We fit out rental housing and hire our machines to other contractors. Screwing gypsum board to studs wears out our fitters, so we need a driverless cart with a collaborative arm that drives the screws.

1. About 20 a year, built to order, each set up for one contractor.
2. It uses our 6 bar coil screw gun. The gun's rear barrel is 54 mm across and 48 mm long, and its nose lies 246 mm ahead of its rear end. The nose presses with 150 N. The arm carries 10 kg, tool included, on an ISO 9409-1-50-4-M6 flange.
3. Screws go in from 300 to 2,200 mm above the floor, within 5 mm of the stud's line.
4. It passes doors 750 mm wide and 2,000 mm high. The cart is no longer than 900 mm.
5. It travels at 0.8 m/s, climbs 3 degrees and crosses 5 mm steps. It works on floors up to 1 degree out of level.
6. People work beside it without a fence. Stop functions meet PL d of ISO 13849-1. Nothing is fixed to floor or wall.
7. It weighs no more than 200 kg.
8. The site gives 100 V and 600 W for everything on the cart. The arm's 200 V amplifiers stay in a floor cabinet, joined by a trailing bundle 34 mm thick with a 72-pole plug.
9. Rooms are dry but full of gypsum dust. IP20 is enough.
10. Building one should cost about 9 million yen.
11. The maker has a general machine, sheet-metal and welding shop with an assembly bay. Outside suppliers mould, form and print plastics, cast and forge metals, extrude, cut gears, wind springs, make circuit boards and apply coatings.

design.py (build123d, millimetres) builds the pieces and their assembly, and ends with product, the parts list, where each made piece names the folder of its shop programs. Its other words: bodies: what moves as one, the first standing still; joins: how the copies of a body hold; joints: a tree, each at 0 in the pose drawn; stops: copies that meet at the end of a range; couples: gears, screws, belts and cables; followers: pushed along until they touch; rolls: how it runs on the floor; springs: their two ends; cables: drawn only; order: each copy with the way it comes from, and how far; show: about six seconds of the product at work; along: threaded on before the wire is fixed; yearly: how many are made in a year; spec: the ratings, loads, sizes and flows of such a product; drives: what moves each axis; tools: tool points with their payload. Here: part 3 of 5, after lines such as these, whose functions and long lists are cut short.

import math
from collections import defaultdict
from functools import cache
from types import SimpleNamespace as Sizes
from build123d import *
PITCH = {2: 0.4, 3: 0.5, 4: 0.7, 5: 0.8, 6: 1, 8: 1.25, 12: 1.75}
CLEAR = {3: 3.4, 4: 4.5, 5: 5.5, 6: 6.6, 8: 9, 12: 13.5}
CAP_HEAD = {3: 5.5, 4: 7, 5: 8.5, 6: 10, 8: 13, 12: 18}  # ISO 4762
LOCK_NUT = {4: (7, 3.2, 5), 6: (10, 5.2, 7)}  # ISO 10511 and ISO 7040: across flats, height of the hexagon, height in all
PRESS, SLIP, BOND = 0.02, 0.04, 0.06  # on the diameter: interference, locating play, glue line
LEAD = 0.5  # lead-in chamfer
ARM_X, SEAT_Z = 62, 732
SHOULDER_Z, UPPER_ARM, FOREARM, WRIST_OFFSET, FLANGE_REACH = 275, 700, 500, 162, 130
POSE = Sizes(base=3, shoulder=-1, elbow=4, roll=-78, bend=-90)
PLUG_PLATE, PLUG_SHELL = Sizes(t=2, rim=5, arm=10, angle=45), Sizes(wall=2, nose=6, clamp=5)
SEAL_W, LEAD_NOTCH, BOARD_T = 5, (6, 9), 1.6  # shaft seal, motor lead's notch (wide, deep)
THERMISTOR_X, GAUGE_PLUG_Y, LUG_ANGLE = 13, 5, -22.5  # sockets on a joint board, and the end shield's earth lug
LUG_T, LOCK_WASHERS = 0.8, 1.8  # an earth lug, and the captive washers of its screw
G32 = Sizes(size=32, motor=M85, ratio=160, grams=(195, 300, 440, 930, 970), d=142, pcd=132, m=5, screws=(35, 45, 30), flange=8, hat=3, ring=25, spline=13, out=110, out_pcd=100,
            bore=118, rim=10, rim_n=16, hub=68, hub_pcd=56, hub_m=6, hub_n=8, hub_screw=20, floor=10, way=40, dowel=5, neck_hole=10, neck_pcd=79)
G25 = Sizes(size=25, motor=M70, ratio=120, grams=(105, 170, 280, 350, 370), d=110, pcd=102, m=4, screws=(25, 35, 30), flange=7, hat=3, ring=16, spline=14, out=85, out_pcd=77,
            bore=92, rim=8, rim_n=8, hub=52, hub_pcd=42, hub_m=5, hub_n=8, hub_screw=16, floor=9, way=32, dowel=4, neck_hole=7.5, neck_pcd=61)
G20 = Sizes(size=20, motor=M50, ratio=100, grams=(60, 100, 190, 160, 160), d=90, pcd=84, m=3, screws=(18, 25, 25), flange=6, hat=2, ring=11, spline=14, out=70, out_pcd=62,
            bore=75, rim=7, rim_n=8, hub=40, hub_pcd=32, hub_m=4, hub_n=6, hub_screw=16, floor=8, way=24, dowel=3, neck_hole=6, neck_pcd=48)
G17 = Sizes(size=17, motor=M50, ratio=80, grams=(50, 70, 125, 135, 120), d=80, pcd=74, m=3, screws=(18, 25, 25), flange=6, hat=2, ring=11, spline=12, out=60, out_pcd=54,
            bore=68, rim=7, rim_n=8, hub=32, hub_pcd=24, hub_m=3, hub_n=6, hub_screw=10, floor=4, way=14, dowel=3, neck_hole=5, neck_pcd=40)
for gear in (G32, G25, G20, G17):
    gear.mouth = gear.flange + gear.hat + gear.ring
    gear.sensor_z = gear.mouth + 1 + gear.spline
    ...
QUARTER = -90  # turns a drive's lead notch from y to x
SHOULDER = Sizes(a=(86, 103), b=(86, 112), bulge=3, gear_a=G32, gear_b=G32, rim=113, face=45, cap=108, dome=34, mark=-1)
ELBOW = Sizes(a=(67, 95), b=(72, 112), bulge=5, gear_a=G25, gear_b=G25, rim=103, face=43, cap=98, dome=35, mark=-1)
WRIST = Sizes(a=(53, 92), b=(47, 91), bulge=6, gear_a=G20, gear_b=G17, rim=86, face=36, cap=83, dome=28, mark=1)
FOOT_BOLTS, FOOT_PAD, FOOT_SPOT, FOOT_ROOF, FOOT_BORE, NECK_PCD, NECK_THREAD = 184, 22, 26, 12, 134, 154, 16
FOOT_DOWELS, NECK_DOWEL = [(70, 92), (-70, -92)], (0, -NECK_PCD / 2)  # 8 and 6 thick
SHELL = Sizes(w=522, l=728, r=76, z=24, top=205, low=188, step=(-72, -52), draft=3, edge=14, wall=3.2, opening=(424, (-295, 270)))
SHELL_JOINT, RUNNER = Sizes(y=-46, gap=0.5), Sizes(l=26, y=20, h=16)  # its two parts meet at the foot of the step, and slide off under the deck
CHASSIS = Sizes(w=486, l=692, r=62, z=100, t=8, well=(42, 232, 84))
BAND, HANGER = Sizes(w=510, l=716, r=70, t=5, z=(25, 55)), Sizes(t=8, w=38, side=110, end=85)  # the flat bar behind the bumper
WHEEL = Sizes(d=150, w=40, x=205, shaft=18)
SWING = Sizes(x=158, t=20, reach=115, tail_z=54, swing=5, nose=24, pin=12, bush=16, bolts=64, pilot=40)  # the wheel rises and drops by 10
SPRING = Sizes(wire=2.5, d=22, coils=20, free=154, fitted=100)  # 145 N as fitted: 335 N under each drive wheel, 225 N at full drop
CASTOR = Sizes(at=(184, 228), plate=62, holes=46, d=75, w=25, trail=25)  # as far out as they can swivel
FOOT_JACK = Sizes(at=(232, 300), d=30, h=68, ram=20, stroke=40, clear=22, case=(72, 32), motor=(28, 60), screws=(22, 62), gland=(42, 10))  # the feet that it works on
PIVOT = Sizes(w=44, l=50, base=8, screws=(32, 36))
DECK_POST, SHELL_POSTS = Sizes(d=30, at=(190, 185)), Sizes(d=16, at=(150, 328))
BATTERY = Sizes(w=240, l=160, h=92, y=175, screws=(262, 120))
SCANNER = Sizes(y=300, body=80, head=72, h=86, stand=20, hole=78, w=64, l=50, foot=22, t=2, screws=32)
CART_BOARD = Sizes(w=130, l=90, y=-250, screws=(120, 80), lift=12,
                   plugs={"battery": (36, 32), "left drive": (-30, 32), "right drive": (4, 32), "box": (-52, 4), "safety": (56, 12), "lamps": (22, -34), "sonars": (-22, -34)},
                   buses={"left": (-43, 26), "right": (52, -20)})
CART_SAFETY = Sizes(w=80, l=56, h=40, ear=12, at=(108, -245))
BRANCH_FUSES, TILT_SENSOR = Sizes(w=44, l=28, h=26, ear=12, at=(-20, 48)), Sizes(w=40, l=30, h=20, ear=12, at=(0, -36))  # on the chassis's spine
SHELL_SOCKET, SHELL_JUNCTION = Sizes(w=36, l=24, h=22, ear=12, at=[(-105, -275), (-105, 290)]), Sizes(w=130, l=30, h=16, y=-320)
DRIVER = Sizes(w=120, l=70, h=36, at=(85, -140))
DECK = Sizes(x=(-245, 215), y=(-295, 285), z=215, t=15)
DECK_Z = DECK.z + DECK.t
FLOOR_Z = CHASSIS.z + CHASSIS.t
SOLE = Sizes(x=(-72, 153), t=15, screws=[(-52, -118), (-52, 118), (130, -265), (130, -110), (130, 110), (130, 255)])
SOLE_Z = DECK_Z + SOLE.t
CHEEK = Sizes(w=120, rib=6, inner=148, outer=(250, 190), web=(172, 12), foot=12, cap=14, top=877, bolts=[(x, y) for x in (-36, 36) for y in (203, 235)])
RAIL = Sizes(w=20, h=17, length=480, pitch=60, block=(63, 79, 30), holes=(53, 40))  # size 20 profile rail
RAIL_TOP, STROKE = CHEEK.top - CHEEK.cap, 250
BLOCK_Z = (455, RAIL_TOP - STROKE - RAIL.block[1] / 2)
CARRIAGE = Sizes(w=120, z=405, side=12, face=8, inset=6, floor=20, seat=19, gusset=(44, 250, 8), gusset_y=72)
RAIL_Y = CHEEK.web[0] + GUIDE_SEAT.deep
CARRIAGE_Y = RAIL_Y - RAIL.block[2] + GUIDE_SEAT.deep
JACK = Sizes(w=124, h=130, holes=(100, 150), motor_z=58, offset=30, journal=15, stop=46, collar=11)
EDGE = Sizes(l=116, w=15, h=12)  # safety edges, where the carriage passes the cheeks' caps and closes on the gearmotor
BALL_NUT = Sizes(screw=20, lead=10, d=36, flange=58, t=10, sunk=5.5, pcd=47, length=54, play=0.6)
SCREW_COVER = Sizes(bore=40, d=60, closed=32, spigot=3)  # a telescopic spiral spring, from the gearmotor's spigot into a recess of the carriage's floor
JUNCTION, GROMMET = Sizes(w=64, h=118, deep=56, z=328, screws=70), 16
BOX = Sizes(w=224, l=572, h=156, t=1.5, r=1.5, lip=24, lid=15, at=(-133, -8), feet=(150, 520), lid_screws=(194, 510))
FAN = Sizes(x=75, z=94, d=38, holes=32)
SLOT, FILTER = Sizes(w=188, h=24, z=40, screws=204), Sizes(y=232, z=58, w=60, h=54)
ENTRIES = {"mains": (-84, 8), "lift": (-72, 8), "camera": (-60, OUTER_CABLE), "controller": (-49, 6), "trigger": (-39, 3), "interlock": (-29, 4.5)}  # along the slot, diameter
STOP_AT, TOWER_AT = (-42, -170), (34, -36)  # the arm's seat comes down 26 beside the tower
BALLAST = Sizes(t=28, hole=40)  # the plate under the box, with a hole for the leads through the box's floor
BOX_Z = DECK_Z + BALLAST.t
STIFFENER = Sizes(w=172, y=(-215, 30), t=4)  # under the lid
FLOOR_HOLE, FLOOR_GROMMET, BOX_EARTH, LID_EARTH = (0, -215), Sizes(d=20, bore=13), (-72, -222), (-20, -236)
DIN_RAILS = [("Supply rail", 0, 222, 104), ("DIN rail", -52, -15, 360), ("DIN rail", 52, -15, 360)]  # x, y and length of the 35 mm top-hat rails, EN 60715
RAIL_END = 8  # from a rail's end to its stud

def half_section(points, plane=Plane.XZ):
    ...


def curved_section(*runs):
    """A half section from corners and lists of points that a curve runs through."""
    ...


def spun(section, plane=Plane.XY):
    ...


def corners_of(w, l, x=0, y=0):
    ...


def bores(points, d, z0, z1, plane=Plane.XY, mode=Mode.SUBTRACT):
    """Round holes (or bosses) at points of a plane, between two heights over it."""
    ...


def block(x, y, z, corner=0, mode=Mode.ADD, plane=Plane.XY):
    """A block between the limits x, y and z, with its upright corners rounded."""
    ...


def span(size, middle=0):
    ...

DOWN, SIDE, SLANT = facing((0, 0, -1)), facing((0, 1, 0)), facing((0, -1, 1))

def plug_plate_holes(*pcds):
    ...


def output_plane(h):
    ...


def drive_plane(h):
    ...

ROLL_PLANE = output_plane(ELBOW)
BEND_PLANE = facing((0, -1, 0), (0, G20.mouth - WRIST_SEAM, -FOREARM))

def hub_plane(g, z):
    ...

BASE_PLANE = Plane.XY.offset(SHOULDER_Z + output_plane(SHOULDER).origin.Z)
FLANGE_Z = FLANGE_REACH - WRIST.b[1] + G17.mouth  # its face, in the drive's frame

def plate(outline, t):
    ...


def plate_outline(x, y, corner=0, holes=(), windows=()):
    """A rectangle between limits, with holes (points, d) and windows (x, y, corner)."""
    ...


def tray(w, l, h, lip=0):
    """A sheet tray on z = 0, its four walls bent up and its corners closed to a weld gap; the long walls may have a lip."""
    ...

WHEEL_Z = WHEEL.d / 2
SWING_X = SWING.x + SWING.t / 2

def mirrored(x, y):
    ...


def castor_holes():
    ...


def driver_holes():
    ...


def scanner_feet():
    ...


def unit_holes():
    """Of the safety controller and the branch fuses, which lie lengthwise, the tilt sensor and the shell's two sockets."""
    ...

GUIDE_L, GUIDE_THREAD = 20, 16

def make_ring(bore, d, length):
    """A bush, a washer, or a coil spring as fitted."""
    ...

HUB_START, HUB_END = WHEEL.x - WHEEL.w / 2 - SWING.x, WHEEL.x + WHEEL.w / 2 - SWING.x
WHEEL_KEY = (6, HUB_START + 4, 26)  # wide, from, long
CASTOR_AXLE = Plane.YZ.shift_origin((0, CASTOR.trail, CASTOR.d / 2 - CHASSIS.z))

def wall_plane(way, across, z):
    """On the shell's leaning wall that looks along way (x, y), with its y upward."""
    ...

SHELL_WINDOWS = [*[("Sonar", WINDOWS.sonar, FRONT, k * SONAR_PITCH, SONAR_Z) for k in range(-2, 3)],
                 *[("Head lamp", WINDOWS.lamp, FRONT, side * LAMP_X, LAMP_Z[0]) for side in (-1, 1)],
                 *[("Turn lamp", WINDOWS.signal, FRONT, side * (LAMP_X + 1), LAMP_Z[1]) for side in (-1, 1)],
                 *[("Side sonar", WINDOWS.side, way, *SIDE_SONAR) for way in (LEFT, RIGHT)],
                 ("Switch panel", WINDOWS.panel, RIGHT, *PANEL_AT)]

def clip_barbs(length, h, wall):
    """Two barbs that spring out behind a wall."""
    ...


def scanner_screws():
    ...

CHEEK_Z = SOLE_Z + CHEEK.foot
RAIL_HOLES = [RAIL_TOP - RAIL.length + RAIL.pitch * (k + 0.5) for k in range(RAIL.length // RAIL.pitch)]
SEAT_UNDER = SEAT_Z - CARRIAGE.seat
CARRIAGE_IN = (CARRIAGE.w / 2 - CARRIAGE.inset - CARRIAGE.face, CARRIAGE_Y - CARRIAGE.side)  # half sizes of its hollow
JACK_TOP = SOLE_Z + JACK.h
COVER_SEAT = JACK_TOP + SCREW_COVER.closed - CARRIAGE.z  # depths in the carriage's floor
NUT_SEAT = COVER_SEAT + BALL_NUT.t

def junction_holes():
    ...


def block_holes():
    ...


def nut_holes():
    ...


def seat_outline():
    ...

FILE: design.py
def make_arm_seat():
    with BuildPart() as seat:
        extrude(seat_outline(), CARRIAGE.seat)
        bores(corners_of(FOOT_BOLTS, FOOT_BOLTS), 12, 0, CARRIAGE.seat)
        bores(FOOT_DOWELS, 8, 0, CARRIAGE.seat)
    return seat.part


def make_safety_edge():
    with BuildPart() as edge:
        extrude(half_section([(-EDGE.w / 2, 0), (EDGE.w / 2, 0), (EDGE.w / 2, EDGE.h, 4), (-EDGE.w / 2, EDGE.h, 4)], Plane.YZ), EDGE.l / 2, both=True)
    return edge.part


def rail_section(play=0):
    """Across the rail: y = 0 on the cheek, the blocks toward -y."""
    w, h = RAIL.w / 2 + play, RAIL.h + play
    right = [(w, 0), (w, -6 + play), (w - 2.5, -8), (w - 2.5, -10), (w, -12 + play), (w, -h, 1.5)]
    return half_section(right + [(-p[0], *p[1:]) for p in right[::-1]], Plane.XY)


def make_rail():
    with BuildPart() as rail:
        extrude(rail_section().moved(Pos(0, 0, RAIL_TOP)), RAIL.length, dir=(0, 0, -1))
        bores([(0, z) for z in RAIL_HOLES], 6, 0, 13, Plane.XZ)
    return rail.part


def make_rail_block():
    w, l, h = RAIL.block
    with BuildPart() as runner:
        block(span(44), (-h + 0.5, -4.5), span(l))
        block(span(w), (-h, -h + 11), span(l - 20))
        extrude(rail_section(0.04), l, both=True, mode=Mode.SUBTRACT)
        bores(corners_of(*RAIL.holes), CLEAR[5], 0, h, Plane.XZ)
    return runner.part


JACK_KEY = (5, JACK.h - 50, 30)  # wide, from, long
JACK_SCREW = Sizes(m=5, length=10, z=JACK.h - 4, access=6)  # the set screw in the sleeve, opposite the key, and its access hole under the screw's cover
MOTOR_AXIS = Plane.YZ.shift_origin((0, JACK.offset, JACK.motor_z))


def make_lift_gearmotor():
    half, top = JACK.w / 2, JACK.h
    with BuildPart() as jack:
        block(span(JACK.w), span(JACK.holes[1] + 22), (0, 12), 10)
        block(span(JACK.w - 6), span(JACK.w), (12, top - 22), 34)
        revolve(half_section([(0, top - 22), (half - 3, top - 22), (half - 3, top, 2), (0, top)]), Axis.Z)
        add(spun(half_section([(0, -half - 2), (36, -half - 2, 3), (36, half), (45, half, 2), (45, half + 14), (41, half + 14), (41, 134, 2), (34, 134), (34, 156, 5), (14, 156), (14, 160), (0, 160)]), MOTOR_AXIS))
        block((86, 126), (JACK.offset - 58, JACK.offset - 36), span(34, JACK.motor_z), 4)  # terminal box
        block((142, 148), span(10, JACK.offset), (JACK.motor_z, JACK.motor_z + 56), 2)  # the brake's release lever
        with BuildSketch(MOTOR_AXIS.offset(160)):  # for a 6 mm key in the motor's shaft: 1 mm of lift a turn, 0.2 N m
            RegularPolygon(3, 6, major_radius=False)
        extrude(amount=-10, mode=Mode.SUBTRACT)
        bores([(0, 0)], SCREW_COVER.bore - 0.4, top, top + SCREW_COVER.spigot, mode=Mode.ADD)
        revolve(half_section([(0, top - 60.1), (24.05, top - 60.1), (24.05, top - 7.9), (18.05, top - 7.9), (18.05, top + JACK.collar), (0, top + JACK.collar)]), Axis.Z, mode=Mode.SUBTRACT)
        bores([(0, JACK_SCREW.z)], JACK_SCREW.access, 0, half, Plane.YZ)
        bores(corners_of(*JACK.holes), CLEAR[8], 0, 12)
        bores([(0, side * JACK.stop) for side in (-1, 1)], 6, top - 12, top)
    return jack.part


def make_lift_sleeve():
    top, w = JACK.h, JACK_KEY[0]
    with BuildPart() as sleeve:
        revolve(half_section([(0, top - 60), (24, top - 60), (24, top - 8), (18, top - 8), (18, top + JACK.collar), (JACK.journal / 2, top + JACK.collar, LEAD), (JACK.journal / 2, top - 57), (0, top - 57)]), Axis.Z)
        block((0, JACK.journal / 2 + 2.2), span(w + 0.02), (top - 57, top + JACK.collar), mode=Mode.SUBTRACT)
        bores([(0, JACK_SCREW.z)], JACK_SCREW.m, -JACK.w, 0, Plane.YZ)
    return sleeve.part


def make_ball_screw():
    """Its journal slides into the gearmotor's sleeve, and the load stands on its shoulder."""
    end, top, r, (w, start, length) = JACK.h - 54, JACK.h + JACK.collar, JACK.journal / 2 - SLIP / 2, JACK_KEY
    tip = CARRIAGE.z + COVER_SEAT + BALL_NUT.length + STROKE + 6 - SOLE_Z
    with BuildPart() as screw:
        revolve(half_section([(0, end), (r, end, LEAD), (r, top), (BALL_NUT.screw / 2, top), (BALL_NUT.screw / 2, tip, 1), (0, tip)]), Axis.Z)
        block(span(w, JACK.journal / 2 - 0.5), span(w), (start, start + length), mode=Mode.SUBTRACT)
    return screw.part


def make_ball_nut():
    """Its screws are sunk in its flange, clear of the screw's cover."""
    bore, t = BALL_NUT.screw / 2 + 0.05, BALL_NUT.t
    with BuildPart() as nut:
        revolve(half_section([(bore, -t), (BALL_NUT.flange / 2, -t, LEAD), (BALL_NUT.flange / 2, 0), (BALL_NUT.d / 2, 0), (BALL_NUT.d / 2, BALL_NUT.length - t, 1), (bore, BALL_NUT.length - t)]), Axis.Z)
        bores(nut_holes(), CLEAR[5], -t, 0)
        bores(nut_holes(), CAP_HEAD[5] + 1, -t, BALL_NUT.sunk - t)
    return nut.part


def make_screw_cover():
    """Closed, its turns lie one in the other; it opens as the carriage rises."""
    return make_ring(SCREW_COVER.bore, SCREW_COVER.d, SCREW_COVER.closed)


def make_buffer():
    with BuildPart() as buffer:
        revolve(half_section([(0, -10), (3, -10), (3, 0), (10, 0), (10, CARRIAGE.z - JACK_TOP, 1.5), (0, CARRIAGE.z - JACK_TOP)]), Axis.Z)
    return buffer.part


def make_grommet():
    with BuildPart() as grommet:
        revolve(half_section([(6, -2), (11, -2, 1), (11, 0), (GROMMET / 2 + 0.2, 0), (GROMMET / 2 + 0.2, CHEEK.web[1] - 1, 1), (6, CHEEK.web[1] - 1)]), Axis.Z)
    return grommet.part


def make_junction_box():
    with BuildPart() as box:
        block(span(JUNCTION.w), span(JUNCTION.h, JUNCTION.z), (0, JUNCTION.deep - 10), 5)
        block(span(JUNCTION.w - 2), span(JUNCTION.h - 2, JUNCTION.z), (JUNCTION.deep - 10, JUNCTION.deep - 9), 4)
        block(span(JUNCTION.w), span(JUNCTION.h, JUNCTION.z), (JUNCTION.deep - 9, JUNCTION.deep), 5)
        bores(junction_holes(), CLEAR[4], 0, 8)
        bores(junction_holes(), 9, 8, JUNCTION.deep)
    return box.part


# ================================================================ control box
BOX_END, BOX_SIDE = Plane.XZ.offset(BOX.l / 2), Plane((-BOX.w / 2, 0, 0), x_dir=(0, -1, 0), z_dir=(-1, 0, 0))
LID_W, LID_L = (size + 2 * BOX.t + 1 for size in (BOX.w, BOX.l))
CLINCH_HOLE, STOP_HOLE, TOWER_HOLE = 5.4, 22.3, 22.3


def fan_places():
    return [(side * FAN.x, FAN.z) for side in (-1, 1)]


def rail_studs():
    return [(x, y + side * (length / 2 - RAIL_END)) for _, x, y, length in DIN_RAILS for side in (-1, 1)]


def box_floor_holes():
    return [(corners_of(*BOX.feet), CLEAR[6]), ([*rail_studs(), BOX_EARTH], 4), ([FLOOR_HOLE], FLOOR_GROMMET.d)]


def entry_screws():
    return [(side * SLOT.screws / 2, SLOT.z) for side in (-1, 1)]


def box_end_holes():
    return [(fan_places(), FAN.d), (entry_screws(), CLINCH_HOLE), ([hole for x, z in fan_places() for hole in corners_of(FAN.holes, FAN.holes, x, z)], CLEAR[3])]


def ballast_outline():
    return plate_outline(span(BOX.w), span(BOX.l), 5, [(corners_of(*BOX.feet), CLEAR[6]), ([FLOOR_HOLE], BALLAST.hole)])


def make_ballast_plate():
    """28 kg on the wall's side of the cart, against the gun's thrust."""
    return plate(ballast_outline(), BALLAST.t)


def make_box_body():
    with BuildPart() as box:
        add(tray(BOX.w, BOX.l, BOX.h, BOX.lip))
        for points, d in box_floor_holes():
            bores(points, d, 0, BOX.t)
        for points, d in box_end_holes():
            bores(points, d, -BOX.t, 0, BOX_END)
        block(span(SLOT.w), span(SLOT.h, SLOT.z), (-BOX.t, 0), 3, Mode.SUBTRACT, BOX_END)
        block(span(FILTER.w, -FILTER.y), span(FILTER.h, FILTER.z), (-BOX.t, 0), 3, Mode.SUBTRACT, BOX_SIDE)
        bores(corners_of(*BOX.lid_screws), CLINCH_HOLE, BOX.h - BOX.t, BOX.h)
    return box.part


def lid_holes():
    """The lid is made with its rim up, so its x runs the other way."""
    return [(corners_of(*BOX.lid_screws), CLEAR[4]), ([(-STOP_AT[0], STOP_AT[1])], STOP_HOLE), ([(-TOWER_AT[0], TOWER_AT[1])], TOWER_HOLE), ([(-LID_EARTH[0], LID_EARTH[1])], 4)]


def make_box_lid():
    with BuildPart() as lid:
        add(tray(LID_W, LID_L, BOX.lid))
        for points, d in lid_holes():
            bores(points, d, 0, BOX.t)
    return lid.part


def stiffener_outline():
    return plate_outline(span(STIFFENER.w), STIFFENER.y, 8, [([STOP_AT], STOP_HOLE), ([TOWER_AT], TOWER_HOLE)])


def make_lid_stiffener():
    """Takes a blow on the stop button and a knock on the tower."""
    return plate(stiffener_outline(), STIFFENER.t)


def make_clinch_nut():
    with BuildPart() as nut:
        revolve(half_section([(2, -0.9), (CLINCH_HOLE / 2, -0.9), (CLINCH_HOLE / 2, 0), (3.95, 0), (3.95, 2), (2, 2)]), Axis.Z)
    return nut.part


def make_floor_grommet():
    r, bore = FLOOR_GROMMET.d / 2, FLOOR_GROMMET.bore / 2
    with BuildPart() as grommet:
        revolve(half_section([(bore, -2), (r + 1.5, -2, 1), (r + 1.5, 0), (r + 0.1, 0), (r + 0.1, BOX.t), (r + 3, BOX.t), (r + 3, BOX.t + 2, 1), (bore, BOX.t + 2)]), Axis.Z)
    return grommet.part


def make_stud():
    with BuildPart() as stud:
        revolve(half_section([(0, 0), (2, 0), (2, 10, 0.48), (0, 10)]), Axis.Z)
    return stud.part


def make_nut(m, across, h):
    with BuildPart() as nut:
        with BuildSketch():
            RegularPolygon(across / 2, 6, major_radius=False)
            Circle(m / 2, mode=Mode.SUBTRACT)
        extrude(amount=h)
    return nut.part


def make_lock_nut(m):
    across, hexagon, h = LOCK_NUT[m]
    collar = across / 2 - 0.2
    with BuildPart() as nut:
        add(make_nut(m, across, hexagon))
        revolve(half_section([(m / 2, hexagon), (collar, hexagon), (collar, h, LEAD), (m / 2, h)]), Axis.Z)
    return nut.part


def make_din_rail(length):
    right = [(13.5, 0), (13.5, 6.5), (17.5, 6.5), (17.5, 7.5), (12.5, 7.5), (12.5, 1)]
    with BuildPart() as rail:
        extrude(half_section(right + [(-x, z) for x, z in right[::-1]]), length / 2, both=True)
        bores([(0, side * (length / 2 - RAIL_END)) for side in (-1, 1)], CLEAR[4], 0, 1)
    return rail.part


def make_din_module(w, across, h):
    """A stepped case with a terminal row on each shoulder, and a foot that hooks under the rail's flanges."""
    right = [(15.5, 3), (across / 2, 3), (across / 2, h - 18), (across / 2 - 18, h - 18), (across / 2 - 18, h, 2)]
    with BuildPart() as module:
        extrude(half_section(right + [(-p[0], *p[1:]) for p in right[::-1]]), w / 2, both=True)
        block(span(31), span(w), (3, 6.5), mode=Mode.SUBTRACT)
        block(span(35), span(w), (6.5, 7.5), mode=Mode.SUBTRACT)
    return module.part


CONTACTOR = (27, 90, 92, 170, "safety contactor 24 V coil 9 A with mirror contact")

# name: rail, middle along it, size along it, across it and high, grams, what it is
DIN_MODULES = {"Power supply": (0, 0, 66, 130, 128, 1100, "DIN rail power supply 24 V 20 A, 30 A for 4 s"),
               "Breaker": (1, -146, 36, 90, 78, 220, "residual-current circuit breaker 2-pole 6 A, 30 mA"),
               "Line filter": (1, -98, 46, 90, 70, 240, "line filter 250 V 6 A"),
               "Contactor": (1, -58, *CONTACTOR),
               "Second contactor": (1, -28, *CONTACTOR),
               "Safety relay": (1, 14, 45, 90, 108, 260, "configurable safety relay 24 V PL e, with inputs for stop button, two circuits of safety edges and cart, and timed two-channel outputs"),
               "Sequence controller": (1, 105, 110, 90, 88, 450, "sequence controller 24 V, 16 in, 16 out, Ethernet"),
               "Terminal block": (2, -129, 70, 90, 56, 210, "fused terminal block 24 V, 12 ways, and 4 plain ways for the interlock"),
               "Lift driver": (2, -62, 44, 90, 112, 480, "brushless servo driver 24 V 12 A, 30 A peak, with brake output, two-channel safe torque off and safe direction, PL d"),
               "Computer": (2, 35, 130, 90, 104, 900, "fanless box computer 24 V 30 W"),
               "Wireless unit": (2, 125, 34, 90, 96, 200, "wireless LAN unit 24 V"),
               "Trigger relay": (2, 157, 13, 90, 80, 60, "solid-state relay 24 V 3 A with free-wheeling diode")}


def make_fan():
    with BuildPart() as fan:
        block(span(40), span(40), (-BOX.t - 10, -BOX.t), 3)
        bores([(0, 0)], FAN.d - 1, -BOX.t - 10, -BOX.t)
        bores([(0, 0)], 18, -BOX.t - 10, -BOX.t - 1, mode=Mode.ADD)
        with BuildSketch(Plane.XY.offset(-BOX.t - 10)):
            with PolarLocations(13.5, 7):
                Rectangle(13, 4.5, rotation=25)
        extrude(amount=7)
        bores(corners_of(FAN.holes, FAN.holes), 3, -BOX.t - 10, -BOX.t)
    return fan.part


def make_fan_guard():
    with BuildPart() as guard:
        with BuildSketch():
            for d in (42, 30, 18):
                Circle(d / 2)
                Circle(d / 2 - 2, mode=Mode.SUBTRACT)
            Circle(4)
            for turn in (45, 135):
                Rectangle(44, 2, rotation=turn)
            with Locations(*corners_of(FAN.holes, FAN.holes)):
                Circle(3.2)
                Circle(CLEAR[3] / 2, mode=Mode.SUBTRACT)
        extrude(amount=1.5)
    return guard.part


def make_air_filter():
    w, h, slats = FILTER.w, FILTER.h, 7
    with BuildPart() as frame:
        block(span(w + 5), span(h + 5), (0, 2.5), 4)
        block(span(w - 0.2), span(h - 0.2), (-7, 0), 3)
        clip_barbs(2 * w / 3, h, BOX.t + 0.05)
        for k in range(slats):
            block(span(w - 10), span(3, (k - (slats - 1) / 2) * (h - 8) / slats), (-7, 2.5), 1, Mode.SUBTRACT)
    return frame.part


def make_cable_entry():
    """A split frame; each lead is gripped in a grommet of its own, and blank grommets close the rest."""
    with BuildPart() as entry:
        block(span(SLOT.w + 5), span(SLOT.h + 5), (0, 4), 4)
        block(span(SLOT.screws + 10), span(12), (0, 4), 5)
        block(span(SLOT.w - 0.4), span(SLOT.h - 0.4), (-10, 0), 3)
        block(span(SLOT.w - 6), span(SLOT.h - 6), (2.5, 4), 2, Mode.SUBTRACT)
        bores([(x, 0) for x, _ in entry_screws()], CLEAR[4], 0, 4)
        for x, d in ENTRIES.values():
            bores([(x, 0)], d, -10, 4)
    return entry.part


def make_stop_switch():
    with BuildPart() as switch:
        revolve(half_section([(0, -42), (10, -42), (10, -14), (11, -14), (11, 0), (28, 0), (28, 1.2), (15, 1.2), (14, 12), (0, 12)]), Axis.Z)
    return switch.part


def make_stop_button():
    with BuildPart() as button:
        revolve(curved_section((0, 12), (11, 12), (11, 17), (20, 19), [(20, 25), (14, 29.5), (0, 31)]), Axis.Z)
    return button.part


TOWER_BODY, TOWER_H = 186, 296


def make_tower_body():
    with BuildPart() as tower:
        revolve(half_section([(0, -14), (11, -14), (11, 0), (30, 0), (30, 20, 2), (0, 20)]), Axis.Z)
        block(span(50), span(50), (20, 78), 16)
        block(span(54), span(54), (78, TOWER_BODY), 16)
        chamfer(tower.edges().group_by(Axis.Z)[-1], 2)
        block((-27.5, -26.5), span(12, 4), span(7, TOWER_BODY - 26), mode=Mode.SUBTRACT)  # status window
        with Locations(Pos(22, -22, 82) * Rot(0, 0, -45) * Rot(0, 9, 0)):
            Cylinder(5, 82, align=(Align.CENTER, Align.CENTER, Align.MIN))  # aerial
    return tower.part


def make_tower_lamps():
    tier = (TOWER_H - 10 - TOWER_BODY) / 4
    ribs = [p for k in range(4) for p in ((20, TOWER_BODY + k * tier), (20, TOWER_BODY + (k + 1) * tier - 2), (18.5, TOWER_BODY + (k + 1) * tier - 2), (18.5, TOWER_BODY + (k + 1) * tier))]
    with BuildPart() as lamps:
        revolve(half_section([(0, TOWER_BODY), *ribs, (20.5, TOWER_H - 10), (20.5, TOWER_H, 2), (0, TOWER_H)]), Axis.Z)
    return lamps.part


# ================================================================ where each copy stands, what it moves with, and when it goes in
places, bodies, joins, order, pieces = defaultdict(list), {"cart": []}, [], [], {}
joints, couples, drives, stops, springs = [], [], [], [], []
UP, BELOW = [0, 0, 1], [0, 0, -1]


def point(frame, *where):
    return [round(v, 3) for v in (frame * Pos(*where)).position]


def way(frame, *direction):
    return [round(v, 6) for v in ((frame * Pos(*(direction or UP))).position - frame.position).normalized()]


def put(name, body, *where):
    """Copies of a piece at these places; gives their names."""
    copies = [f"{name}-{len(places[name]) + k + 1}" for k in range(len(where))]
    places[name] += where
    bodies.setdefault(body, []).extend(copies)
    return copies


def step(steps, copies, comes_from=None, travel=60):
    steps.append({"put": copies, **({"from": comes_from, "travel": travel} if comes_from else {})})
    return copies[0]


def group(steps, name, inner, comes_from, travel):
    steps += [{"group": name, "steps": inner}, {"put": ["@" + name], "from": comes_from, "travel": travel}]


def join(kind, one, *others):
    joins.extend([other, one, kind] for other in others)


def screws(steps, m, length, body, frame, points, kind="Cap", travel=None):
    """Screws that bear on the frame's XY plane and come in down its z; those in metal get medium thread locker."""
    name = f"{kind} screw M{m}x{length}"
    pieces[name] = {"bought": f"{dict(Cap='ISO4762', Button='ISO7380', Sunk='ISO10642')[kind]} M{m}x{length}", "finish": "blackened steel"}
    step(steps, put(name, body, *[frame * Pos(x, y) for x, y in points]), way(frame), travel or length + 20)


def set_screw(steps, m, length, body, frame, r, z, travel=30):
    """Comes in from the frame's +x, and bears on a shaft of radius r."""
    name = f"Set screw M{m}x{length}"
    pieces[name] = {"bought": f"ISO4026 M{m}x{length}", "finish": "blackened steel"}
    step(steps, put(name, body, frame * Pos(r + length, 0, z) * Rot(0, 90, 0)), way(frame, 1, 0, 0), travel)


def under(frame, z):
    """The frame at height z, looking down, with its y kept."""
    return frame * Pos(0, 0, z) * Rot(0, 180, 0)


def made(name, material, finish, **more):
    pieces[name] = {"folder": name.lower().replace(" ", "_"), "material": material, "finish": finish, **more}
    return name


def bought(name, what, finish, grams=None, material=None, **more):
    pieces[name] = {"bought": what, "finish": finish, **({"grams": grams} if grams else {}), **({"material": material} if material else {}), **more}
    return name


def threads(points, m, z0, z1, plane=Plane.XY, male=False, pitch=None):
    return [{"male": male, "d": m, "pitch": pitch or PITCH[m], "from": point(plane.location, x, y, z0), "to": point(plane.location, x, y, z1)} for x, y in points]


def spacers(m, length, stud):
    return bought(f"Spacer M{m}x{length}", f"hexagon spacer M{m} x {length}, male-female", "zinc steel", material="steel",
                  threads=threads([(0, 0)], m, 0, -stud, male=True) + threads([(0, 0)], m, length, length - 8))


def earth_point(steps, m, length, body, frame, travel):
    """A ring terminal on bare metal, under a screw of its own that its washers lock."""
    step(steps, put(bought(f"Earth lug M{m}", f"ring terminal M{m} for the earth leads", "zinc steel", 1, "copper"), body, frame), way(frame), travel)
    screw = bought(f"Earth screw M{m}x{length}", f"cap screw M{m} x {length} with captive spring washer and toothed washer", "zinc steel", material="steel",
                   threads=threads([(0, 0)], m, 0, LOCK_WASHERS - length, male=True))
    step(steps, put(screw, body, frame * Pos(0, 0, LUG_T)), way(frame), travel)


def hinge(name, on, moves, frame, travel=None, **more):
    joints.append({"name": name, "type": "hinge", "on": on, "moves": moves, "at": point(frame, 0, 0, 0), "axis": way(frame), **({"range": travel} if travel else {}), **more})


ALU, CAST, PLATE, STEEL = "aluminium 6061-T6", "aluminium A356", "aluminium 5052-H32", "mild steel S235"
WHITE, BLUE, RED, CREAM, BLACK = "#ebe8ea paint", "#2c3aa6 paint", "#a92c1e paint", "#e6dfbc paint", "black plastic"
WORLD = Location()

# ---------------------------------------------------------------- cart
CHASSIS_UNDER, FLOOR = under(WORLD, CHASSIS.z), Pos(0, 0, FLOOR_Z)
FRAME = "dark grey paint"
chassis = step(order, put(made("Chassis plate", STEEL, FRAME), "cart", Pos(0, 0, CHASSIS.z)))
HANGER_OUT = (CHASSIS.l - CHASSIS.w) / 2
HANGERS = [Rot(0, 0, half + turn) * Pos(out, along + HANGER.t / 2) * Plane.XZ.location for half in (0, 180)
           for turn, out, along in ((0, 0, HANGER.side), (180, 0, -HANGER.side), (90, HANGER_OUT, HANGER.end), (90, HANGER_OUT, -HANGER.end))]
hangers = put(made("Band hanger", STEEL, FRAME), "cart", *HANGERS)
cups = put(made("Spring cup", STEEL, FRAME), "cart", *[FLOOR * Pos(side * SWING_X, SWING.reach) for side in (-1, 1)])
step(order, hangers, BELOW, 20)
step(order, cups, UP, 20)
join("weld", chassis, *hangers, *cups)
bands = [step(order, put(made("Bumper band", STEEL, FRAME), "cart", Rot(0, 0, turn)), BELOW, 40) for turn in (0, 180)]
join("weld", bands[0], bands[1], *hangers[:4])
join("weld", bands[1], *hangers[4:])

# It works standing on its four feet, lifted off its wheels, with the wall on its -x side. The cart is narrow, to pass a door, so the arm may not use
# all its reach and speed. These limits are locked in the safety unit of the arm's controller, which watches them in two channels (PL d)
#   zone: elbow, wrist and tool stay on the -x side of x = +700. With the 10 kg and the lift up, but no ballast, the centre of mass then lies 73 or more inside the feet:
#     125 N m hold it upright, it stands on a slope of 7 degrees, and it takes 7.5 J to topple it.
#   speed: 250 mm/s at elbow, wrist and tool, and 30 degrees a second on J1 to J3, in every pose. All that moves then holds 1 J, so that even
#     the bare brakes, after a power cut, can't topple it.
#   stop: the amplifiers ramp down in 0.4 s, and only then do the brakes set: 45 N m about the feet, and 17 N m of yaw where the feet hold 250.
#   wall: the trigger is freed only with the nose 800 or more from the cart's middle, where the arm's own weight and the ballast lean against the thrust:
#     500 to 530 N m against the 330 to 357 that the gun's 150 N make on the highest screws. The torque sensors cap the thrust.
#   level: the arm unfolds only with all four feet down and the tilt sensor within 1 degree; a further 0.5 degrees stops it.
# The wheels get their torque only with the arm folded; so, on its castors, it stands at 15 degrees.
FOOT_UNIT, FEET = "linear actuator 24 V 40 W, stroke 40, self-locking, with driver, limit switches and rubber foot", []
FOOT_SCREWS = [(-x, 0) for x in FOOT_JACK.screws]
for k, (x, y) in enumerate(mirrored(*FOOT_JACK.at), 1):
    frame, name = Pos(x, y, CHASSIS.z) * Rot(0, 0, 180 * (x < 0)), f"foot {k}"
    unit = put(bought("Foot jack", FOOT_UNIT, "black paint", 650, threads=threads(FOOT_SCREWS, 6, 0, -14)), "cart", frame) + put(bought("Foot ram", FOOT_UNIT, "zinc steel", 170), name, frame)
    step(order, unit, BELOW, 90)
    screws(order, 6, 20, "cart", frame * Pos(0, 0, CHASSIS.t), FOOT_SCREWS)
    joints.append({"name": name, "type": "slide", "on": "cart", "moves": name, "at": point(frame, 0, 0, -FOOT_JACK.h), "axis": BELOW, "range": [0, FOOT_JACK.stroke]})
    stops += [{"joint": name, "at": end, "between": unit} for end in (0, FOOT_JACK.stroke)]
    drives.append({"joint": name, "by": unit, "rated": 1500, "peak": 2500, "speed": 15, "brake": True})
    FEET.append(name)

# The end with the lamps is called the front, but the cart travels with its scanner leading, toward +y. Toward the lamps it only creeps, at 0.1 m/s, on sonars and bumper.
WHEEL_UNIT, rolling = "brushless gear motor 24 V 100 W, 20:1, with encoder and brake", []
for side, name in ((-1, "left"), (1, "right")):
    arm, wheel, steps = f"{name} swing arm", f"{name} wheel", []
    axle = Pos(side * SWING.x, 0, WHEEL_Z) * Rot(0, side * 90, 0)
    pivot = Pos(side * SWING_X, -SWING.reach, WHEEL_Z) * Rot(0, 90, 0)
    lever = step(steps, put(made("Swing arm", ALU, "aluminium"), arm, Pos(side * SWING_X - SWING.t / 2, 0, WHEEL_Z) * Plane.YZ.location))
    join("press", lever, step(steps, put(bought("Pivot bush", "plain bearing 12 x 16 x 20", "bronze", material="sintered bronze"), arm, pivot * Pos(0, 0, -SWING.t / 2)), [1, 0, 0], 30))
    unit = put(bought("Wheel motor", WHEEL_UNIT, "black paint", 2700, threads=threads(corners_of(SWING.bolts, SWING.bolts), 6, 0, -13)), arm, axle)
    unit += put(bought("Wheel shaft", WHEEL_UNIT, "steel", 250, threads=threads([(0, 0)], 6, HUB_END - 7, HUB_END - 24)), wheel, axle)
    step(steps, unit, [-side, 0, 0], 80)
    screws(steps, 6, 30, arm, axle * Pos(0, 0, SWING.t), corners_of(SWING.bolts, SWING.bolts))
    key = step(steps, put(bought("Wheel key", "parallel key DIN 6885 B 6 x 6 x 26", "steel", material="steel C45"), wheel, axle * Pos(WHEEL.shaft / 2 - 0.5, 0, WHEEL_KEY[1])), way(axle, 1, 0, 0), 15)
    tyre = step(steps, put(bought("Drive wheel", "keyed drive wheel 150 x 40, urethane on aluminium", "grey rubber", 1100), wheel, axle), way(axle))
    step(steps, put(bought("Hub washer", "washer ISO 7094 M6", "zinc steel", material="steel"), wheel, axle * Pos(0, 0, HUB_END - 6)), way(axle), 20)
    screws(steps, 6, 16, wheel, axle * Pos(0, 0, HUB_END - 4), [(0, 0)], "Button")
    fork = step(steps, put(made("Pivot block", ALU, "aluminium"), "cart", Pos(side * SWING_X, -SWING.reach, CHASSIS.z)), UP, 50)
    head = pivot * Rot(0, 90 - side * 90, 0) * Pos(0, 0, PIVOT.w / 2)
    step(steps, put(made("Pivot pin", "steel C45", "blackened steel"), "cart", head), way(head))
    pieces["E-clip"] = {"bought": "DIN6799 9"}
    step(steps, put("E-clip", "cart", head * Pos(0, 0, -PIVOT.w - 1.225)), way(head, 0, -1, 0), 25)
    tail = Pos(side * SWING_X, SWING.reach, SWING.tail_z)
    step(steps, put(bought("Guide screw", f"shoulder screw ISO 7379 10 x {GUIDE_L}, M8", "blackened steel", material="steel", threads=threads([(0, 0)], 8, 0, -13, male=True)), arm, tail), UP, 50)
    spring = step(steps, put(made("Wheel spring", "spring steel", "blackened steel"), arm, tail), UP, 50)
    group(order, f"{name} drive", steps, BELOW, 140)
    screws(order, 5, 16, "cart", FLOOR, corners_of(*PIVOT.screws, side * SWING_X, -SWING.reach))
    hinge(f"{name} suspension", "cart", arm, pivot, [-SWING.swing, SWING.swing], holds_by="load")  # it drops to its stop when the feet lift the cart
    stops += [{"joint": f"{name} suspension", "at": SWING.swing, "between": [lever, chassis]}, {"joint": f"{name} suspension", "at": -SWING.swing, "between": [lever, fork]}]
    springs.append({"copy": spring, "from": [arm, point(tail, 0, 0, 0)], "to": ["cart", point(tail, 0, 0, SPRING.fitted)]})
    hinge(wheel, arm, wheel, Pos(side * WHEEL.x, 0, WHEEL_Z) * Rot(0, 90, 0))
    drives.append({"joint": wheel, "by": unit, "rated": 6, "peak": 17, "speed": 760, "brake": True})
    rolling.append([wheel, tyre])

step(order, put(bought("Battery", "lithium-ion battery 25.9 V 30 Ah with 40 A fuse, protection, thermistor, and main contactor with precharge", "dark grey plastic", 6500), "cart", FLOOR * Pos(0, BATTERY.y)), UP)
screws(order, 6, 10, "cart", FLOOR * Pos(0, 0, 3), corners_of(*BATTERY.screws, 0, BATTERY.y), "Button", 110)
step(order, put(bought("Wheel driver", "brushless motor driver 24 V 6 A, 18 A peak, with brake output and two-channel safe torque off", "black paint", 260), "cart", *[FLOOR * Pos(side * DRIVER.at[0], DRIVER.at[1]) for side in (-1, 1)]), UP)
steps = []
step(steps, put(made("Scanner stand", STEEL, "zinc steel"), "cart", FLOOR * Pos(0, SCANNER.y)))
step(steps, put(bought("Laser scanner", "safety laser scanner 270 degrees, 3 m protective field, 24 V, two safe outputs and Ethernet", BLACK, 500, threads=threads(scanner_screws(), 4, 0, 8)), "cart", FLOOR * Pos(0, SCANNER.y, SCANNER.stand)), UP)
screws(steps, 4, 8, "cart", under(FLOOR * Pos(0, SCANNER.y), SCANNER.stand - SCANNER.t), scanner_screws(), travel=50)
group(order, "scanner", steps, UP, 60)
screws(order, 4, 8, "cart", FLOOR * Pos(0, 0, SCANNER.t), scanner_feet(), travel=100)
SAFETY_AT, SOCKETS_AT = FLOOR * Pos(*CART_SAFETY.at) * Rot(0, 0, 90), [FLOOR * Pos(x, y) for x, y in SHELL_SOCKET.at]
step(order, put(bought("Cart safety controller", "safety controller 24 V PL d, 12 two-channel inputs, 6 safe outputs, one of them 8 A", "yellow plastic", 280), "cart", SAFETY_AT), UP)
FUSES_AT, TILT_AT = FLOOR * Pos(*BRANCH_FUSES.at) * Rot(0, 0, 90), FLOOR * Pos(*TILT_SENSOR.at)
step(order, put(bought("Branch fuses", "covered holder for two blade fuses 32 V: 5 A with a blocking diode for charging, 1 A for the key switch", BLACK, 45), "cart", FUSES_AT), UP)
step(order, put(bought("Tilt sensor", "two-channel safety inclination sensor 24 V PL d, two axes, 0.1 degrees", "yellow plastic", 70), "cart", TILT_AT), UP)
step(order, put(bought("Shell socket", "keyed plug and socket, 16 poles 24 V 6 A, with screw-on base", "light grey plastic", 30), "cart", *SOCKETS_AT), UP)
screws(order, 4, 8, "cart", FLOOR * Pos(0, 0, 3), driver_holes() + unit_holes(), travel=50)
CONTROLLER = FLOOR * Pos(0, CART_BOARD.y, CART_BOARD.lift)
step(order, put(spacers(3, CART_BOARD.lift, 6), "cart", *[FLOOR * Pos(x, y) for x, y in corners_of(*CART_BOARD.screws, 0, CART_BOARD.y)]), UP, 20)
step(order, put(made("Cart board", "FR4", "green"), "cart", CONTROLLER), UP, 30)
screws(order, 3, 6, "cart", CONTROLLER * Pos(0, 0, BOARD_T), corners_of(*CART_BOARD.screws))
SHELL_SCREWS = mirrored(*SHELL_POSTS.at)
for name, points in (("Deck post", mirrored(*DECK_POST.at)), ("Front shell post", SHELL_SCREWS[:2]), ("Rear shell post", SHELL_SCREWS[2:])):
    step(order, put(made(name, ALU, "aluminium"), "cart", *[FLOOR * Pos(x, y) for x, y in points]), UP, 30)
screws(order, 8, 20, "cart", CHASSIS_UNDER, mirrored(*DECK_POST.at), travel=110)
screws(order, 5, 16, "cart", CHASSIS_UNDER, SHELL_SCREWS, travel=110)
CASTOR_UNIT = "swivel castor 75 x 25, urethane, 100 kg"
for k, (x, y) in enumerate(mirrored(*CASTOR.at), 1):
    frame = Pos(x, y, CHASSIS.z) * Rot(0, 0, 180)
    unit = put(bought("Castor plate", CASTOR_UNIT, "zinc steel", 120), "cart", frame) + put(bought("Castor fork", CASTOR_UNIT, "zinc steel", 230), f"castor {k}", frame)
    unit += put(bought("Castor wheel", CASTOR_UNIT, "grey rubber", 170), f"castor wheel {k}", frame)
    step(order, unit, BELOW, 90)
    hinge(f"castor {k} swivel", "cart", f"castor {k}", frame, holds_by="load")
    hinge(f"castor wheel {k}", f"castor {k}", f"castor wheel {k}", frame * CASTOR_AXLE.location)
    rolling.append([f"castor wheel {k}", unit[2]])
screws(order, 6, 10, "cart", CHASSIS_UNDER * Pos(0, 0, 3), castor_holes(), "Button", 110)
step(order, put(made("Deck", STEEL, "#8d8784 paint"), "cart", Pos(0, 0, DECK.z)), UP)
screws(order, 8, 30, "cart", Pos(0, 0, DECK_Z), mirrored(*DECK_POST.at), "Sunk")

# The shell goes on last. Either part slides off under the deck after two screws: the front bares the board and drivers, the rear scanner and battery.
# Each has one lead to the chassis, with a loop that lets it slide clear before its plug is drawn.
JUNCTION_UNDER_ROOF = Pos(0, SHELL_JUNCTION.y, SHELL.top - SHELL.wall)
bought("Sonar", "clip-in ultrasonic sensor 24 V", BLACK, 15, "PA6")
bought("Side sonar", "clip-in twin ultrasonic sensor 24 V", BLACK, 35, "PA6")
bought("Head lamp", "clip-in LED lamp 24 V 1 W", "#e8f020 plastic", 35, "PC")
bought("Turn lamp", "clip-in LED turn lamp 24 V 1 W", "#d9d6b8 plastic", 25, "PC")
bought("Switch panel", "clip-in panel with key switch, reset button and charging socket 24 V 6 A", BLACK, 120, "PA6")
for name, grams in (("Front bumper", 830), ("Rear bumper", 970)):
    bought(name, f"safety edge with normally closed contact chain, 24 V, made up to length ({name.lower()})", "#221d1c rubber", grams, "rubber EPDM")
closing = []
for side, name, roof, points in ((-1, "Front shell", SHELL.top, SHELL_SCREWS[:2]), (1, "Rear shell", SHELL.low, SHELL_SCREWS[2:])):
    steps = []
    shell = step(steps, put(made(name, "ABS", "#e4dfea paint"), "cart", WORLD))
    for turn in (0, 180):
        frame = Pos(0, SHELL_JOINT.y + side * RUNNER.y) * Rot(0, 0, turn)
        join("glue", shell, step(steps, put(made("Shell runner", "PA12", "white plastic"), "cart", frame), way(frame, -1, 0, 0), 30))
    for unit, _, *where in SHELL_WINDOWS * (side < 0):
        frame = wall_plane(*where).location
        join("snap", shell, step(steps, put(unit, "cart", frame), way(frame), 25))
    if side < 0:
        junction = put(bought("Shell junction", "junction block 24 V with 13 keyed sockets, on an adhesive base", BLACK, 70), "cart", JUNCTION_UNDER_ROOF)
        join("glue", shell, step(steps, junction, BELOW, 30))
    join("glue", shell, step(steps, put(name.replace("shell", "bumper"), "cart", Rot(0, 0, 90 + 90 * side)), [0, side, 0], 450))  # on its self-adhesive carrier strip
    group(closing, name.lower(), steps, [0, side, 0], 450)
    screws(closing, 5, 12, "cart", Pos(0, 0, roof), points, "Button")

# ---------------------------------------------------------------- control box
CASE = Pos(*BOX.at, BOX_Z)
LID, END_WALL = CASE * Pos(0, 0, BOX.h + BOX.t), CASE * BOX_END.location
steps = []
case = step(steps, put(made("Box body", "steel DC01", CREAM), "cart", CASE))
pieces.update({"Clinch nut": {"bought": "CLINCH M4"}, "Rail stud": {"bought": "STUD M4x10"}, "Earth stud": {"bought": "STUD M4x10"},
               "Nut M4": {"bought": "ISO10511 M4"}, "Earth nut": {"bought": "ISO10511 M4"}})
nuts = put("Clinch nut", "cart", *[under(CASE * Pos(x, y), BOX.h - BOX.t) for x, y in corners_of(*BOX.lid_screws)])
studs = put("Rail stud", "cart", *[CASE * Pos(x, y) for x, y in rail_studs()])
for nut, (x, _) in zip(nuts, corners_of(*BOX.lid_screws)):
    steps.append({"put": [nut], "path": [[0, 0, -10], [-x / 3, 0, 0], [0, 0, 40]]})
step(steps, studs, BELOW, 20)
wall_nuts = put("Clinch nut", "cart", *[under(END_WALL * Pos(x, z), -BOX.t) for x, z in entry_screws()])
for nut, (x, _) in zip(wall_nuts, entry_screws()):
    steps.append({"put": [nut], "path": [[0, 10, 0], [-x / 3, 0, 0], [0, 0, 130]]})
join("press", case, *nuts, *wall_nuts, *studs)


def earth_stud(steps, sheet, frame):
    """Pressed in from outside, left bare of powder, with a lug and a lock nut of its own; gives the lug's frame."""
    lug = frame * Pos(0, 0, BOX.t)
    join("press", sheet, step(steps, put("Earth stud", "cart", frame), way(frame, *BELOW), 20))
    step(steps, put(bought("Earth lug M4", "ring terminal M4 for the earth leads", "zinc steel", 1, "copper"), "cart", lug), way(frame), 20)
    step(steps, put("Earth nut", "cart", lug * Pos(0, 0, LUG_T)), way(frame), 20)
    return lug


BOX_LUG = earth_stud(steps, case, CASE * Pos(*BOX_EARTH))
step(steps, put(bought("Floor grommet", f"cable grommet {FLOOR_GROMMET.d} x {FLOOR_GROMMET.bore}", "black rubber", material="rubber EPDM"), "cart", CASE * Pos(*FLOOR_HOLE)), UP, 20)
FANS = [END_WALL * Pos(x, z) for x, z in fan_places()]
bought("Fan", "fan 24 V 1 W, 40 x 10", BLACK, 18, threads=threads(corners_of(FAN.holes, FAN.holes), 3, -BOX.t, -BOX.t - 10))
for frame, (x, _) in zip(FANS, fan_places()):
    steps.append({"put": put("Fan", "cart", frame), "path": [[0, 60, 0], [-x / 3, 0, 0], [0, 0, 100]]})
step(steps, put(bought("Fan guard", "finger guard 40", "chrome", 5), "cart", *FANS), [0, -1, 0], 20)
for frame in FANS:
    screws(steps, 3, 10, "cart", frame * Pos(0, 0, 1.5), corners_of(FAN.holes, FAN.holes), "Button")
FILTER_AT = CASE * BOX_SIDE.location * Pos(-FILTER.y, FILTER.z)
step(steps, put(bought("Cable entry", "split cable entry frame 188 x 24 with strain relief grommets", BLACK, 70, "PA6"), "cart", END_WALL * Pos(0, SLOT.z)), [0, -1, 0], 20)
screws(steps, 4, 10, "cart", END_WALL * Pos(0, 0, 4), entry_screws(), "Button")
join("snap", case, step(steps, put(bought("Air filter", "clip-in louvre with filter mat 60 x 54", BLACK, 25, "PA6"), "cart", FILTER_AT), [-1, 0, 0], 20))
MODULE_AT = {name: CASE * Pos(DIN_RAILS[rail][1], DIN_RAILS[rail][2] + along, BOX.t) for name, (rail, along, *_) in DIN_MODULES.items()}
for k, (piece, x, y, length) in enumerate(DIN_RAILS):
    inner = []
    rail = step(inner, put(bought(piece, f"top-hat rail EN 60715 35 x 7.5, {length} long", "zinc steel", material="steel"), "cart", CASE * Pos(x, y, BOX.t)))
    for name, (on, along, w, _, _, grams, what) in DIN_MODULES.items():
        if on == k:
            join("clamp", rail, step(inner, put(bought(name.removeprefix("Second ").capitalize(), what + ", with rail clip", "light grey plastic", grams), "cart", MODULE_AT[name]), [0, 1, 0], length / 2 - along + w))
    steps += [{"group": f"rail {k + 1}", "steps": inner}, {"put": [f"@rail {k + 1}"], "path": [[0, 0, 12], [-x / 5, 0, 0], [0, 0, 160]] if x else [[0, 0, 170]]}]  # past the box's lips
step(steps, put("Nut M4", "cart", *[CASE * Pos(x, y, BOX.t + 1) for x, y in rail_studs()]), UP, 160)
step(order, put(made("Ballast plate", STEEL, FRAME), "cart", Pos(*BOX.at, DECK_Z)), UP)
group(order, "box", steps, UP, 170)
screws(order, 6, 40, "cart", CASE * Pos(0, 0, BOX.t), corners_of(*BOX.feet), travel=198)  # through the ballast into the deck
steps = []
lid = step(steps, put(made("Box lid", "steel DC01", CREAM), "cart", under(LID, 0)))
LID_LUG = earth_stud(steps, lid, under(LID * Pos(*LID_EARTH), 0))
join("glue", lid, step(steps, put(made("Lid stiffener", PLATE, "aluminium"), "cart", LID * Pos(0, 0, -BOX.t - STIFFENER.t)), BELOW, 30))
STOP_UNIT, TOWER_UNIT, PANEL_THREAD = "emergency stop button 22 mm, 2 NC", "signal tower 24 V 4 W, four tiers, with wireless link", threads([(0, 0)], 22, -1, -14, male=True, pitch=1)
step(steps, put(bought("Stop switch", STOP_UNIT, "#e6d43a plastic", 45, threads=PANEL_THREAD), "cart", LID * Pos(*STOP_AT)) + put(bought("Stop button", STOP_UNIT, "#d03a1c plastic", 15), "cart", LID * Pos(*STOP_AT)), UP)
step(steps, put(bought("Tower body", TOWER_UNIT, "#f1ebe8 plastic", 520, threads=PANEL_THREAD), "cart", LID * Pos(*TOWER_AT)) + put(bought("Tower lamps", TOWER_UNIT, "#cbbfb8 plastic", 130), "cart", LID * Pos(*TOWER_AT)), UP, 30)
step(steps, put(bought("Panel nut", "panel nut M22 x 1", BLACK, 4, "PA6", threads=threads([(0, 0)], 22, 0, 6, pitch=1)), "cart", *[under(LID * Pos(*at), -BOX.t - STIFFENER.t) for at in (STOP_AT, TOWER_AT)]), BELOW)
group(order, "lid", steps, UP, 60)
screws(order, 4, 8, "cart", LID, corners_of(*BOX.lid_screws), "Button")

# ---------------------------------------------------------------- pedestal
STAND = Pos(ARM_X, 0, 0)
SOLE_TOP = STAND * Pos(0, 0, SOLE_Z)
step(order, put(made("Sole plate", ALU, "#27458f paint"), "cart", STAND * Pos(0, 0, DECK_Z)), UP)
screws(order, 8, 30, "cart", SOLE_TOP, SOLE.screws)
JACK_UNIT, SCREW_UNIT, RAIL_UNIT = "worm gear motor 24 V 200 W, 10:1, with thrust bearings, absolute encoder, and brake with hand release", "ball screw 20 x 10 with flange nut", "profile rail guide size 20 x 480 with two blocks"
BUFFERS = [(0, side * JACK.stop) for side in (-1, 1)]
jack = put(bought("Lift gearmotor", JACK_UNIT, "#d9d0b8 paint", 5200, threads=threads(BUFFERS, 6, JACK.h, JACK.h - 12)), "cart", SOLE_TOP)
SPINDLE = SOLE_TOP * Rot(0, 0, 180)
jack += put(bought("Lift sleeve", JACK_UNIT, "steel", 600, threads=threads([(0, JACK_SCREW.z)], JACK_SCREW.m, -18, -JACK.journal / 2, Plane.YZ)), "lift screw", SPINDLE)
step(order, jack, UP)
screws(order, 8, 25, "cart", SOLE_TOP * Pos(0, 0, 12), corners_of(*JACK.holes), travel=150)
buffers = put(bought("Lift buffer", f"rubber buffer 20 x {CARRIAGE.z - JACK_TOP} with M6 stud", "black rubber", 15, threads=threads([(0, 0)], 6, 0, -10, male=True)), "cart", *[SOLE_TOP * Pos(x, y, JACK.h) for x, y in BUFFERS])
step(order, buffers, UP, 30)

steps, HALVES = [], [STAND, STAND * Rot(0, 0, 180)]
seat = step(steps, put(made("Arm seat", PLATE, RED), "carriage", STAND * Pos(0, 0, SEAT_UNDER)))
sides = put(made("Carriage side", PLATE, RED), "carriage", *[half * Pos(0, -CARRIAGE_IN[1], 0) * Plane.XZ.location for half in HALVES])
faces = put(made("Carriage face", PLATE, RED), "carriage", *[half * Pos(CARRIAGE_IN[0], 0, 0) * Plane.YZ.location for half in HALVES])
gussets = put(made("Seat gusset", PLATE, RED), "carriage", *[half * Pos(0, side * CARRIAGE.gusset_y + CARRIAGE.gusset[2] / 2, 0) * Plane.XZ.location for half in HALVES for side in (-1, 1)])
floor = put(made("Carriage floor", PLATE, RED), "carriage", STAND * Pos(0, 0, CARRIAGE.z))
for batch in (sides, faces, gussets, floor):  # TIG fillet welds
    step(steps, batch, BELOW, 330)
join("weld", seat, *sides, *faces, *gussets)
for k, face in enumerate(faces):
    join("weld", face, *sides, *gussets[2 * k:2 * k + 2], *floor)
spindle = put(bought("Ball nut", SCREW_UNIT, "steel", 350), "carriage", STAND * Pos(0, 0, CARRIAGE.z + NUT_SEAT)) + put(bought("Ball screw", SCREW_UNIT, "steel", 850), "lift screw", SPINDLE)
step(steps, spindle, BELOW, 330)
screws(steps, 5, 12, "carriage", under(STAND, CARRIAGE.z + COVER_SEAT + BALL_NUT.sunk), nut_holes(), travel=110)
step(steps, put(bought("Lift key", "parallel key DIN 6885 B 5 x 5 x 30", "steel", material="steel C45"), "lift screw", SPINDLE * Pos(JACK.journal / 2 - 0.5, 0, JACK_KEY[1])), way(SPINDLE, 1, 0, 0), 15)
COVER_AT = STAND * Pos(0, 0, JACK_TOP)  # the cover comes tied shut, and is freed when the column stands
guard = step(steps, put(bought("Screw cover", "telescopic spiral spring cover, bore 40, 60 outside, opens to 350", "blackened steel", 420, "spring steel"), "cart", COVER_AT), BELOW, 110)
springs.append({"copy": guard, "from": ["cart", point(COVER_AT, 0, 0, 0)], "to": ["carriage", point(COVER_AT, 0, 0, SCREW_COVER.closed)]})
pieces["Dowel 8x20"] = {"bought": "ISO2338 8x20"}
dowels = put("Dowel 8x20", "carriage", *[STAND * Pos(x, y, SEAT_Z - 10) for x, y in FOOT_DOWELS])
step(steps, dowels, UP, 30)
join("press", seat, *dowels)
bought("Safety edge", f"safety edge {EDGE.w} x {EDGE.h} x {EDGE.l} with contact strip 24 V, self-adhesive", "#7d2a20 rubber", 20, "rubber EPDM")
EDGES = [frame for half in HALVES for frame in (half * Pos(0, CARRIAGE_Y - EDGE.w / 2, SEAT_Z), under(half * Pos(CARRIAGE_IN[0] - EDGE.w / 2, 0), CARRIAGE.z) * Rot(0, 0, 90))]
for frame, on in zip(EDGES, [seat, *floor] * 2):
    join("glue", on, step(steps, put("Safety edge", "carriage", frame), way(frame), 20))
runners = []
for k, half in enumerate(HALVES):
    frame, outer, inner = half * Pos(0, RAIL_Y, 0), half * Pos(0, sum(CHEEK.web), 0), []
    runners += put(bought("Rail block", RAIL_UNIT, "steel", 460), "carriage", *[frame * Pos(0, 0, z) for z in BLOCK_Z])
    step(steps, put(bought("Rail", RAIL_UNIT, "steel", 1100, threads=threads([(0, z) for z in RAIL_HOLES], 6, 0, 13, Plane.XZ)), "cart", frame) + runners[-2:], way(half, 0, 1, 0), 40)
    screws(steps, 5, 20, "carriage", frame * Pos(0, 11 - RAIL.block[2], 0) * SIDE.location, [(x, -z) for x, z in block_holes()], travel=45)
    foot = step(inner, put(made("Cheek foot", PLATE, RED), "cart", half * Pos(0, 0, SOLE_Z)))
    web = step(inner, put(made("Cheek web", PLATE, RED), "cart", outer * Plane.XZ.location), UP, 30)
    ribs = [put(made(name, PLATE, RED), "cart", half * Pos(x, 0, 0) * Plane.YZ.location)[0]
            for name, x in (("Clamp rib" if k else "Cheek rib", -CHEEK.w / 2), ("Cheek rib", CHEEK.w / 2 - CHEEK.rib))]
    step(inner, ribs, UP, 630)
    cap = step(inner, put(made("Cheek cap", PLATE, RED), "cart", half * Pos(0, CHEEK.outer[1], RAIL_TOP) * Plane.XZ.location), UP, 30)  # welded on when the rail's seat has been milled
    join("weld", web, foot, cap, *ribs)
    for rib in ribs:
        join("weld", rib, foot, cap)
    if k:
        join("press", web, step(inner, put(bought("Grommet", "cable grommet 16 x 12", "black rubber", material="rubber EPDM"), "cart", half * Pos(0, CHEEK.web[0], JUNCTION.z) * SIDE.location), way(half, 0, -1, 0), 20))
    group(steps, f"cheek {k + 1}", inner, way(half, 0, 1, 0), 180)
    screws(steps, 6, 20, "cart", outer * SIDE.location, [(0, -z) for z in RAIL_HOLES], "Button", 90)
group(order, "column", steps, UP, 150)
for half in HALVES:  # the carriage sets the two cheeks parallel and over the gearmotor, in the play of these holes
    screws(order, 8, 25, "cart", half * Pos(0, 0, CHEEK_Z), CHEEK.bolts)
set_screw(order, JACK_SCREW.m, JACK_SCREW.length, "lift screw", SPINDLE * Rot(0, 0, 180), JACK.journal / 2 - SLIP / 2, JACK_SCREW.z, JACK.w / 2)
JUNCTION_AT = STAND * Pos(0, -sum(CHEEK.web), 0) * Plane.XZ.location
step(order, put(bought("Junction box", "junction box with terminals for the lift's leads", "#8f8a9c plastic", 220), "cart", JUNCTION_AT), [0, -1, 0], 120)
screws(order, 4, 16, "cart", JUNCTION_AT * Pos(0, 0, 8), junction_holes(), travel=110)
joints.append({"name": "lift", "type": "slide", "on": "cart", "moves": "carriage", "at": [ARM_X, RAIL_Y - RAIL.h / 2, BLOCK_Z[0]], "axis": UP, "range": [0, STROKE]})  # the driver halts it 3 mm short of each stop
hinge("lift screw", "cart", "lift screw", SOLE_TOP * Pos(0, 0, JACK.h - 30))
couples.append({"follows": "lift screw", "drive": "lift", "ratio": -360 / BALL_NUT.lead, "between": spindle[::-1], "unit": True})
stops += [{"joint": "lift", "at": 0, "between": [floor[0], buffers[0]]}, {"joint": "lift", "at": STROKE, "between": [runners[1], "Cheek cap-1"]}]
drives.append({"joint": "lift", "by": jack, "rated": 2500, "peak": 2500, "speed": 50, "brake": True})  # its driver is set to 12 A at most

# ---------------------------------------------------------------- arm
BASE = Pos(ARM_X, 0, SEAT_Z)
SHOULDER_AT = BASE * Pos(0, 0, SHOULDER_Z) * Rot(0, 0, POSE.base)
UPPER_AT = SHOULDER_AT * Rot(0, POSE.shoulder, 0)
ELBOW_AT = UPPER_AT * Pos(0, 0, UPPER_ARM) * Rot(0, POSE.elbow, 0)
FORE_AT = ELBOW_AT * Rot(0, 0, POSE.roll)
WRIST_AT = FORE_AT * Pos(0, -WRIST_OFFSET, -FOREARM) * Rot(0, 180 - POSE.bend, 0) * Rot(90, 0, 0)
FLANGE_AT = WRIST_AT * drive_plane(WRIST).location * Rot(0, 0, QUARTER)
TOOL = FLANGE_AT * Pos(0, 0, FLANGE_Z)

# speed: the arm's own; on this cart the lower limits of the feet hold
# held: the link and frame of the motor; out: those of the torque sensor; limits: from the arm's own zero
AXES = [Sizes(name="J1", gear=G32, held=("carriage", BASE * BASE_PLANE.location * Rot(0, 0, QUARTER)), out=("shoulder", SHOULDER_AT * output_plane(SHOULDER).location), stands=POSE.base, limits=(-180, 180), rated=280, peak=370, speed=130),
        Sizes(name="J2", gear=G32, held=("shoulder", SHOULDER_AT * drive_plane(SHOULDER).location * Rot(0, 0, QUARTER)), out=("upper arm", UPPER_AT * hub_plane(G32, 0).location), stands=POSE.shoulder, limits=(-180, 180), rated=280, peak=415, speed=130),
        Sizes(name="J3", gear=G25, held=("elbow", ELBOW_AT * drive_plane(ELBOW).location * Rot(0, 0, QUARTER)), out=("upper arm", UPPER_AT * hub_plane(G25, UPPER_ARM).location), stands=POSE.elbow, limits=(-5, 355), rated=120, peak=160, speed=180),
        Sizes(name="J4", gear=G25, held=("forearm", FORE_AT * ROLL_PLANE.location), out=("elbow", ELBOW_AT * ROLL_PLANE.location), stands=POSE.roll, limits=(-180, 180), rated=43, peak=80, speed=180),
        Sizes(name="J5", gear=G20, held=("forearm", FORE_AT * BEND_PLANE.location * Rot(0, 0, QUARTER)), out=("wrist", WRIST_AT * output_plane(WRIST).location), stands=POSE.bend, limits=(-180, 180), rated=43, peak=80, speed=250),
        Sizes(name="J6", gear=G17, held=("wrist", WRIST_AT * drive_plane(WRIST).location * Rot(0, 0, QUARTER)), out=("flange", FLANGE_AT), stands=0, limits=(-180, 180), rated=22, peak=56, speed=250)]
J1, J2, J3, J4, J5, J6 = AXES
LINKS = ["carriage", "shoulder", "upper arm", "elbow", "forearm", "wrist", "flange"]


def shield_lug(axis):
    m = axis.gear.motor
    return under(axis.held[1] * Rot(0, 0, LUG_ANGLE) * Pos(m.lug_r, 0), m.brake_z) * Rot(0, 0, 82)


def coupling_frame(axis):
    """On the spacers behind a drive's board."""
    m = axis.gear.motor
    return under(axis.held[1], m.board_z - BOARD_T - m.coupling.stand)


def coupling_half(c, half):
    return bought(f"Harness {half} {c.poles}", f"keyed latching {half}, {c.poles} poles 250 V 5 A with a leading earth contact and a cable clamp", BLACK, c.grams, "PA6")


def fit_socket(steps, c, m, name, link, frame, pcd):
    """Two spacers, and on them the plate with the socket clipped into it; gives the socket."""
    holes, inner = plug_plate_holes(pcd), []
    step(steps, put(spacers(m, c.stand, 6), link, *[frame * Pos(x, y, -c.stand) for x, y in holes]), way(frame), 60)
    bracket = step(inner, put(made(name, STEEL, "zinc steel"), link, frame))
    socket = step(inner, put(coupling_half(c, "socket"), link, frame), way(frame, *BELOW), 20)
    join("snap", bracket, socket)
    group(steps, socket.lower(), inner, way(frame), 60)
    screws(steps, m, 8, link, frame * Pos(0, 0, PLUG_PLATE.t), holes, travel=50)
    return socket
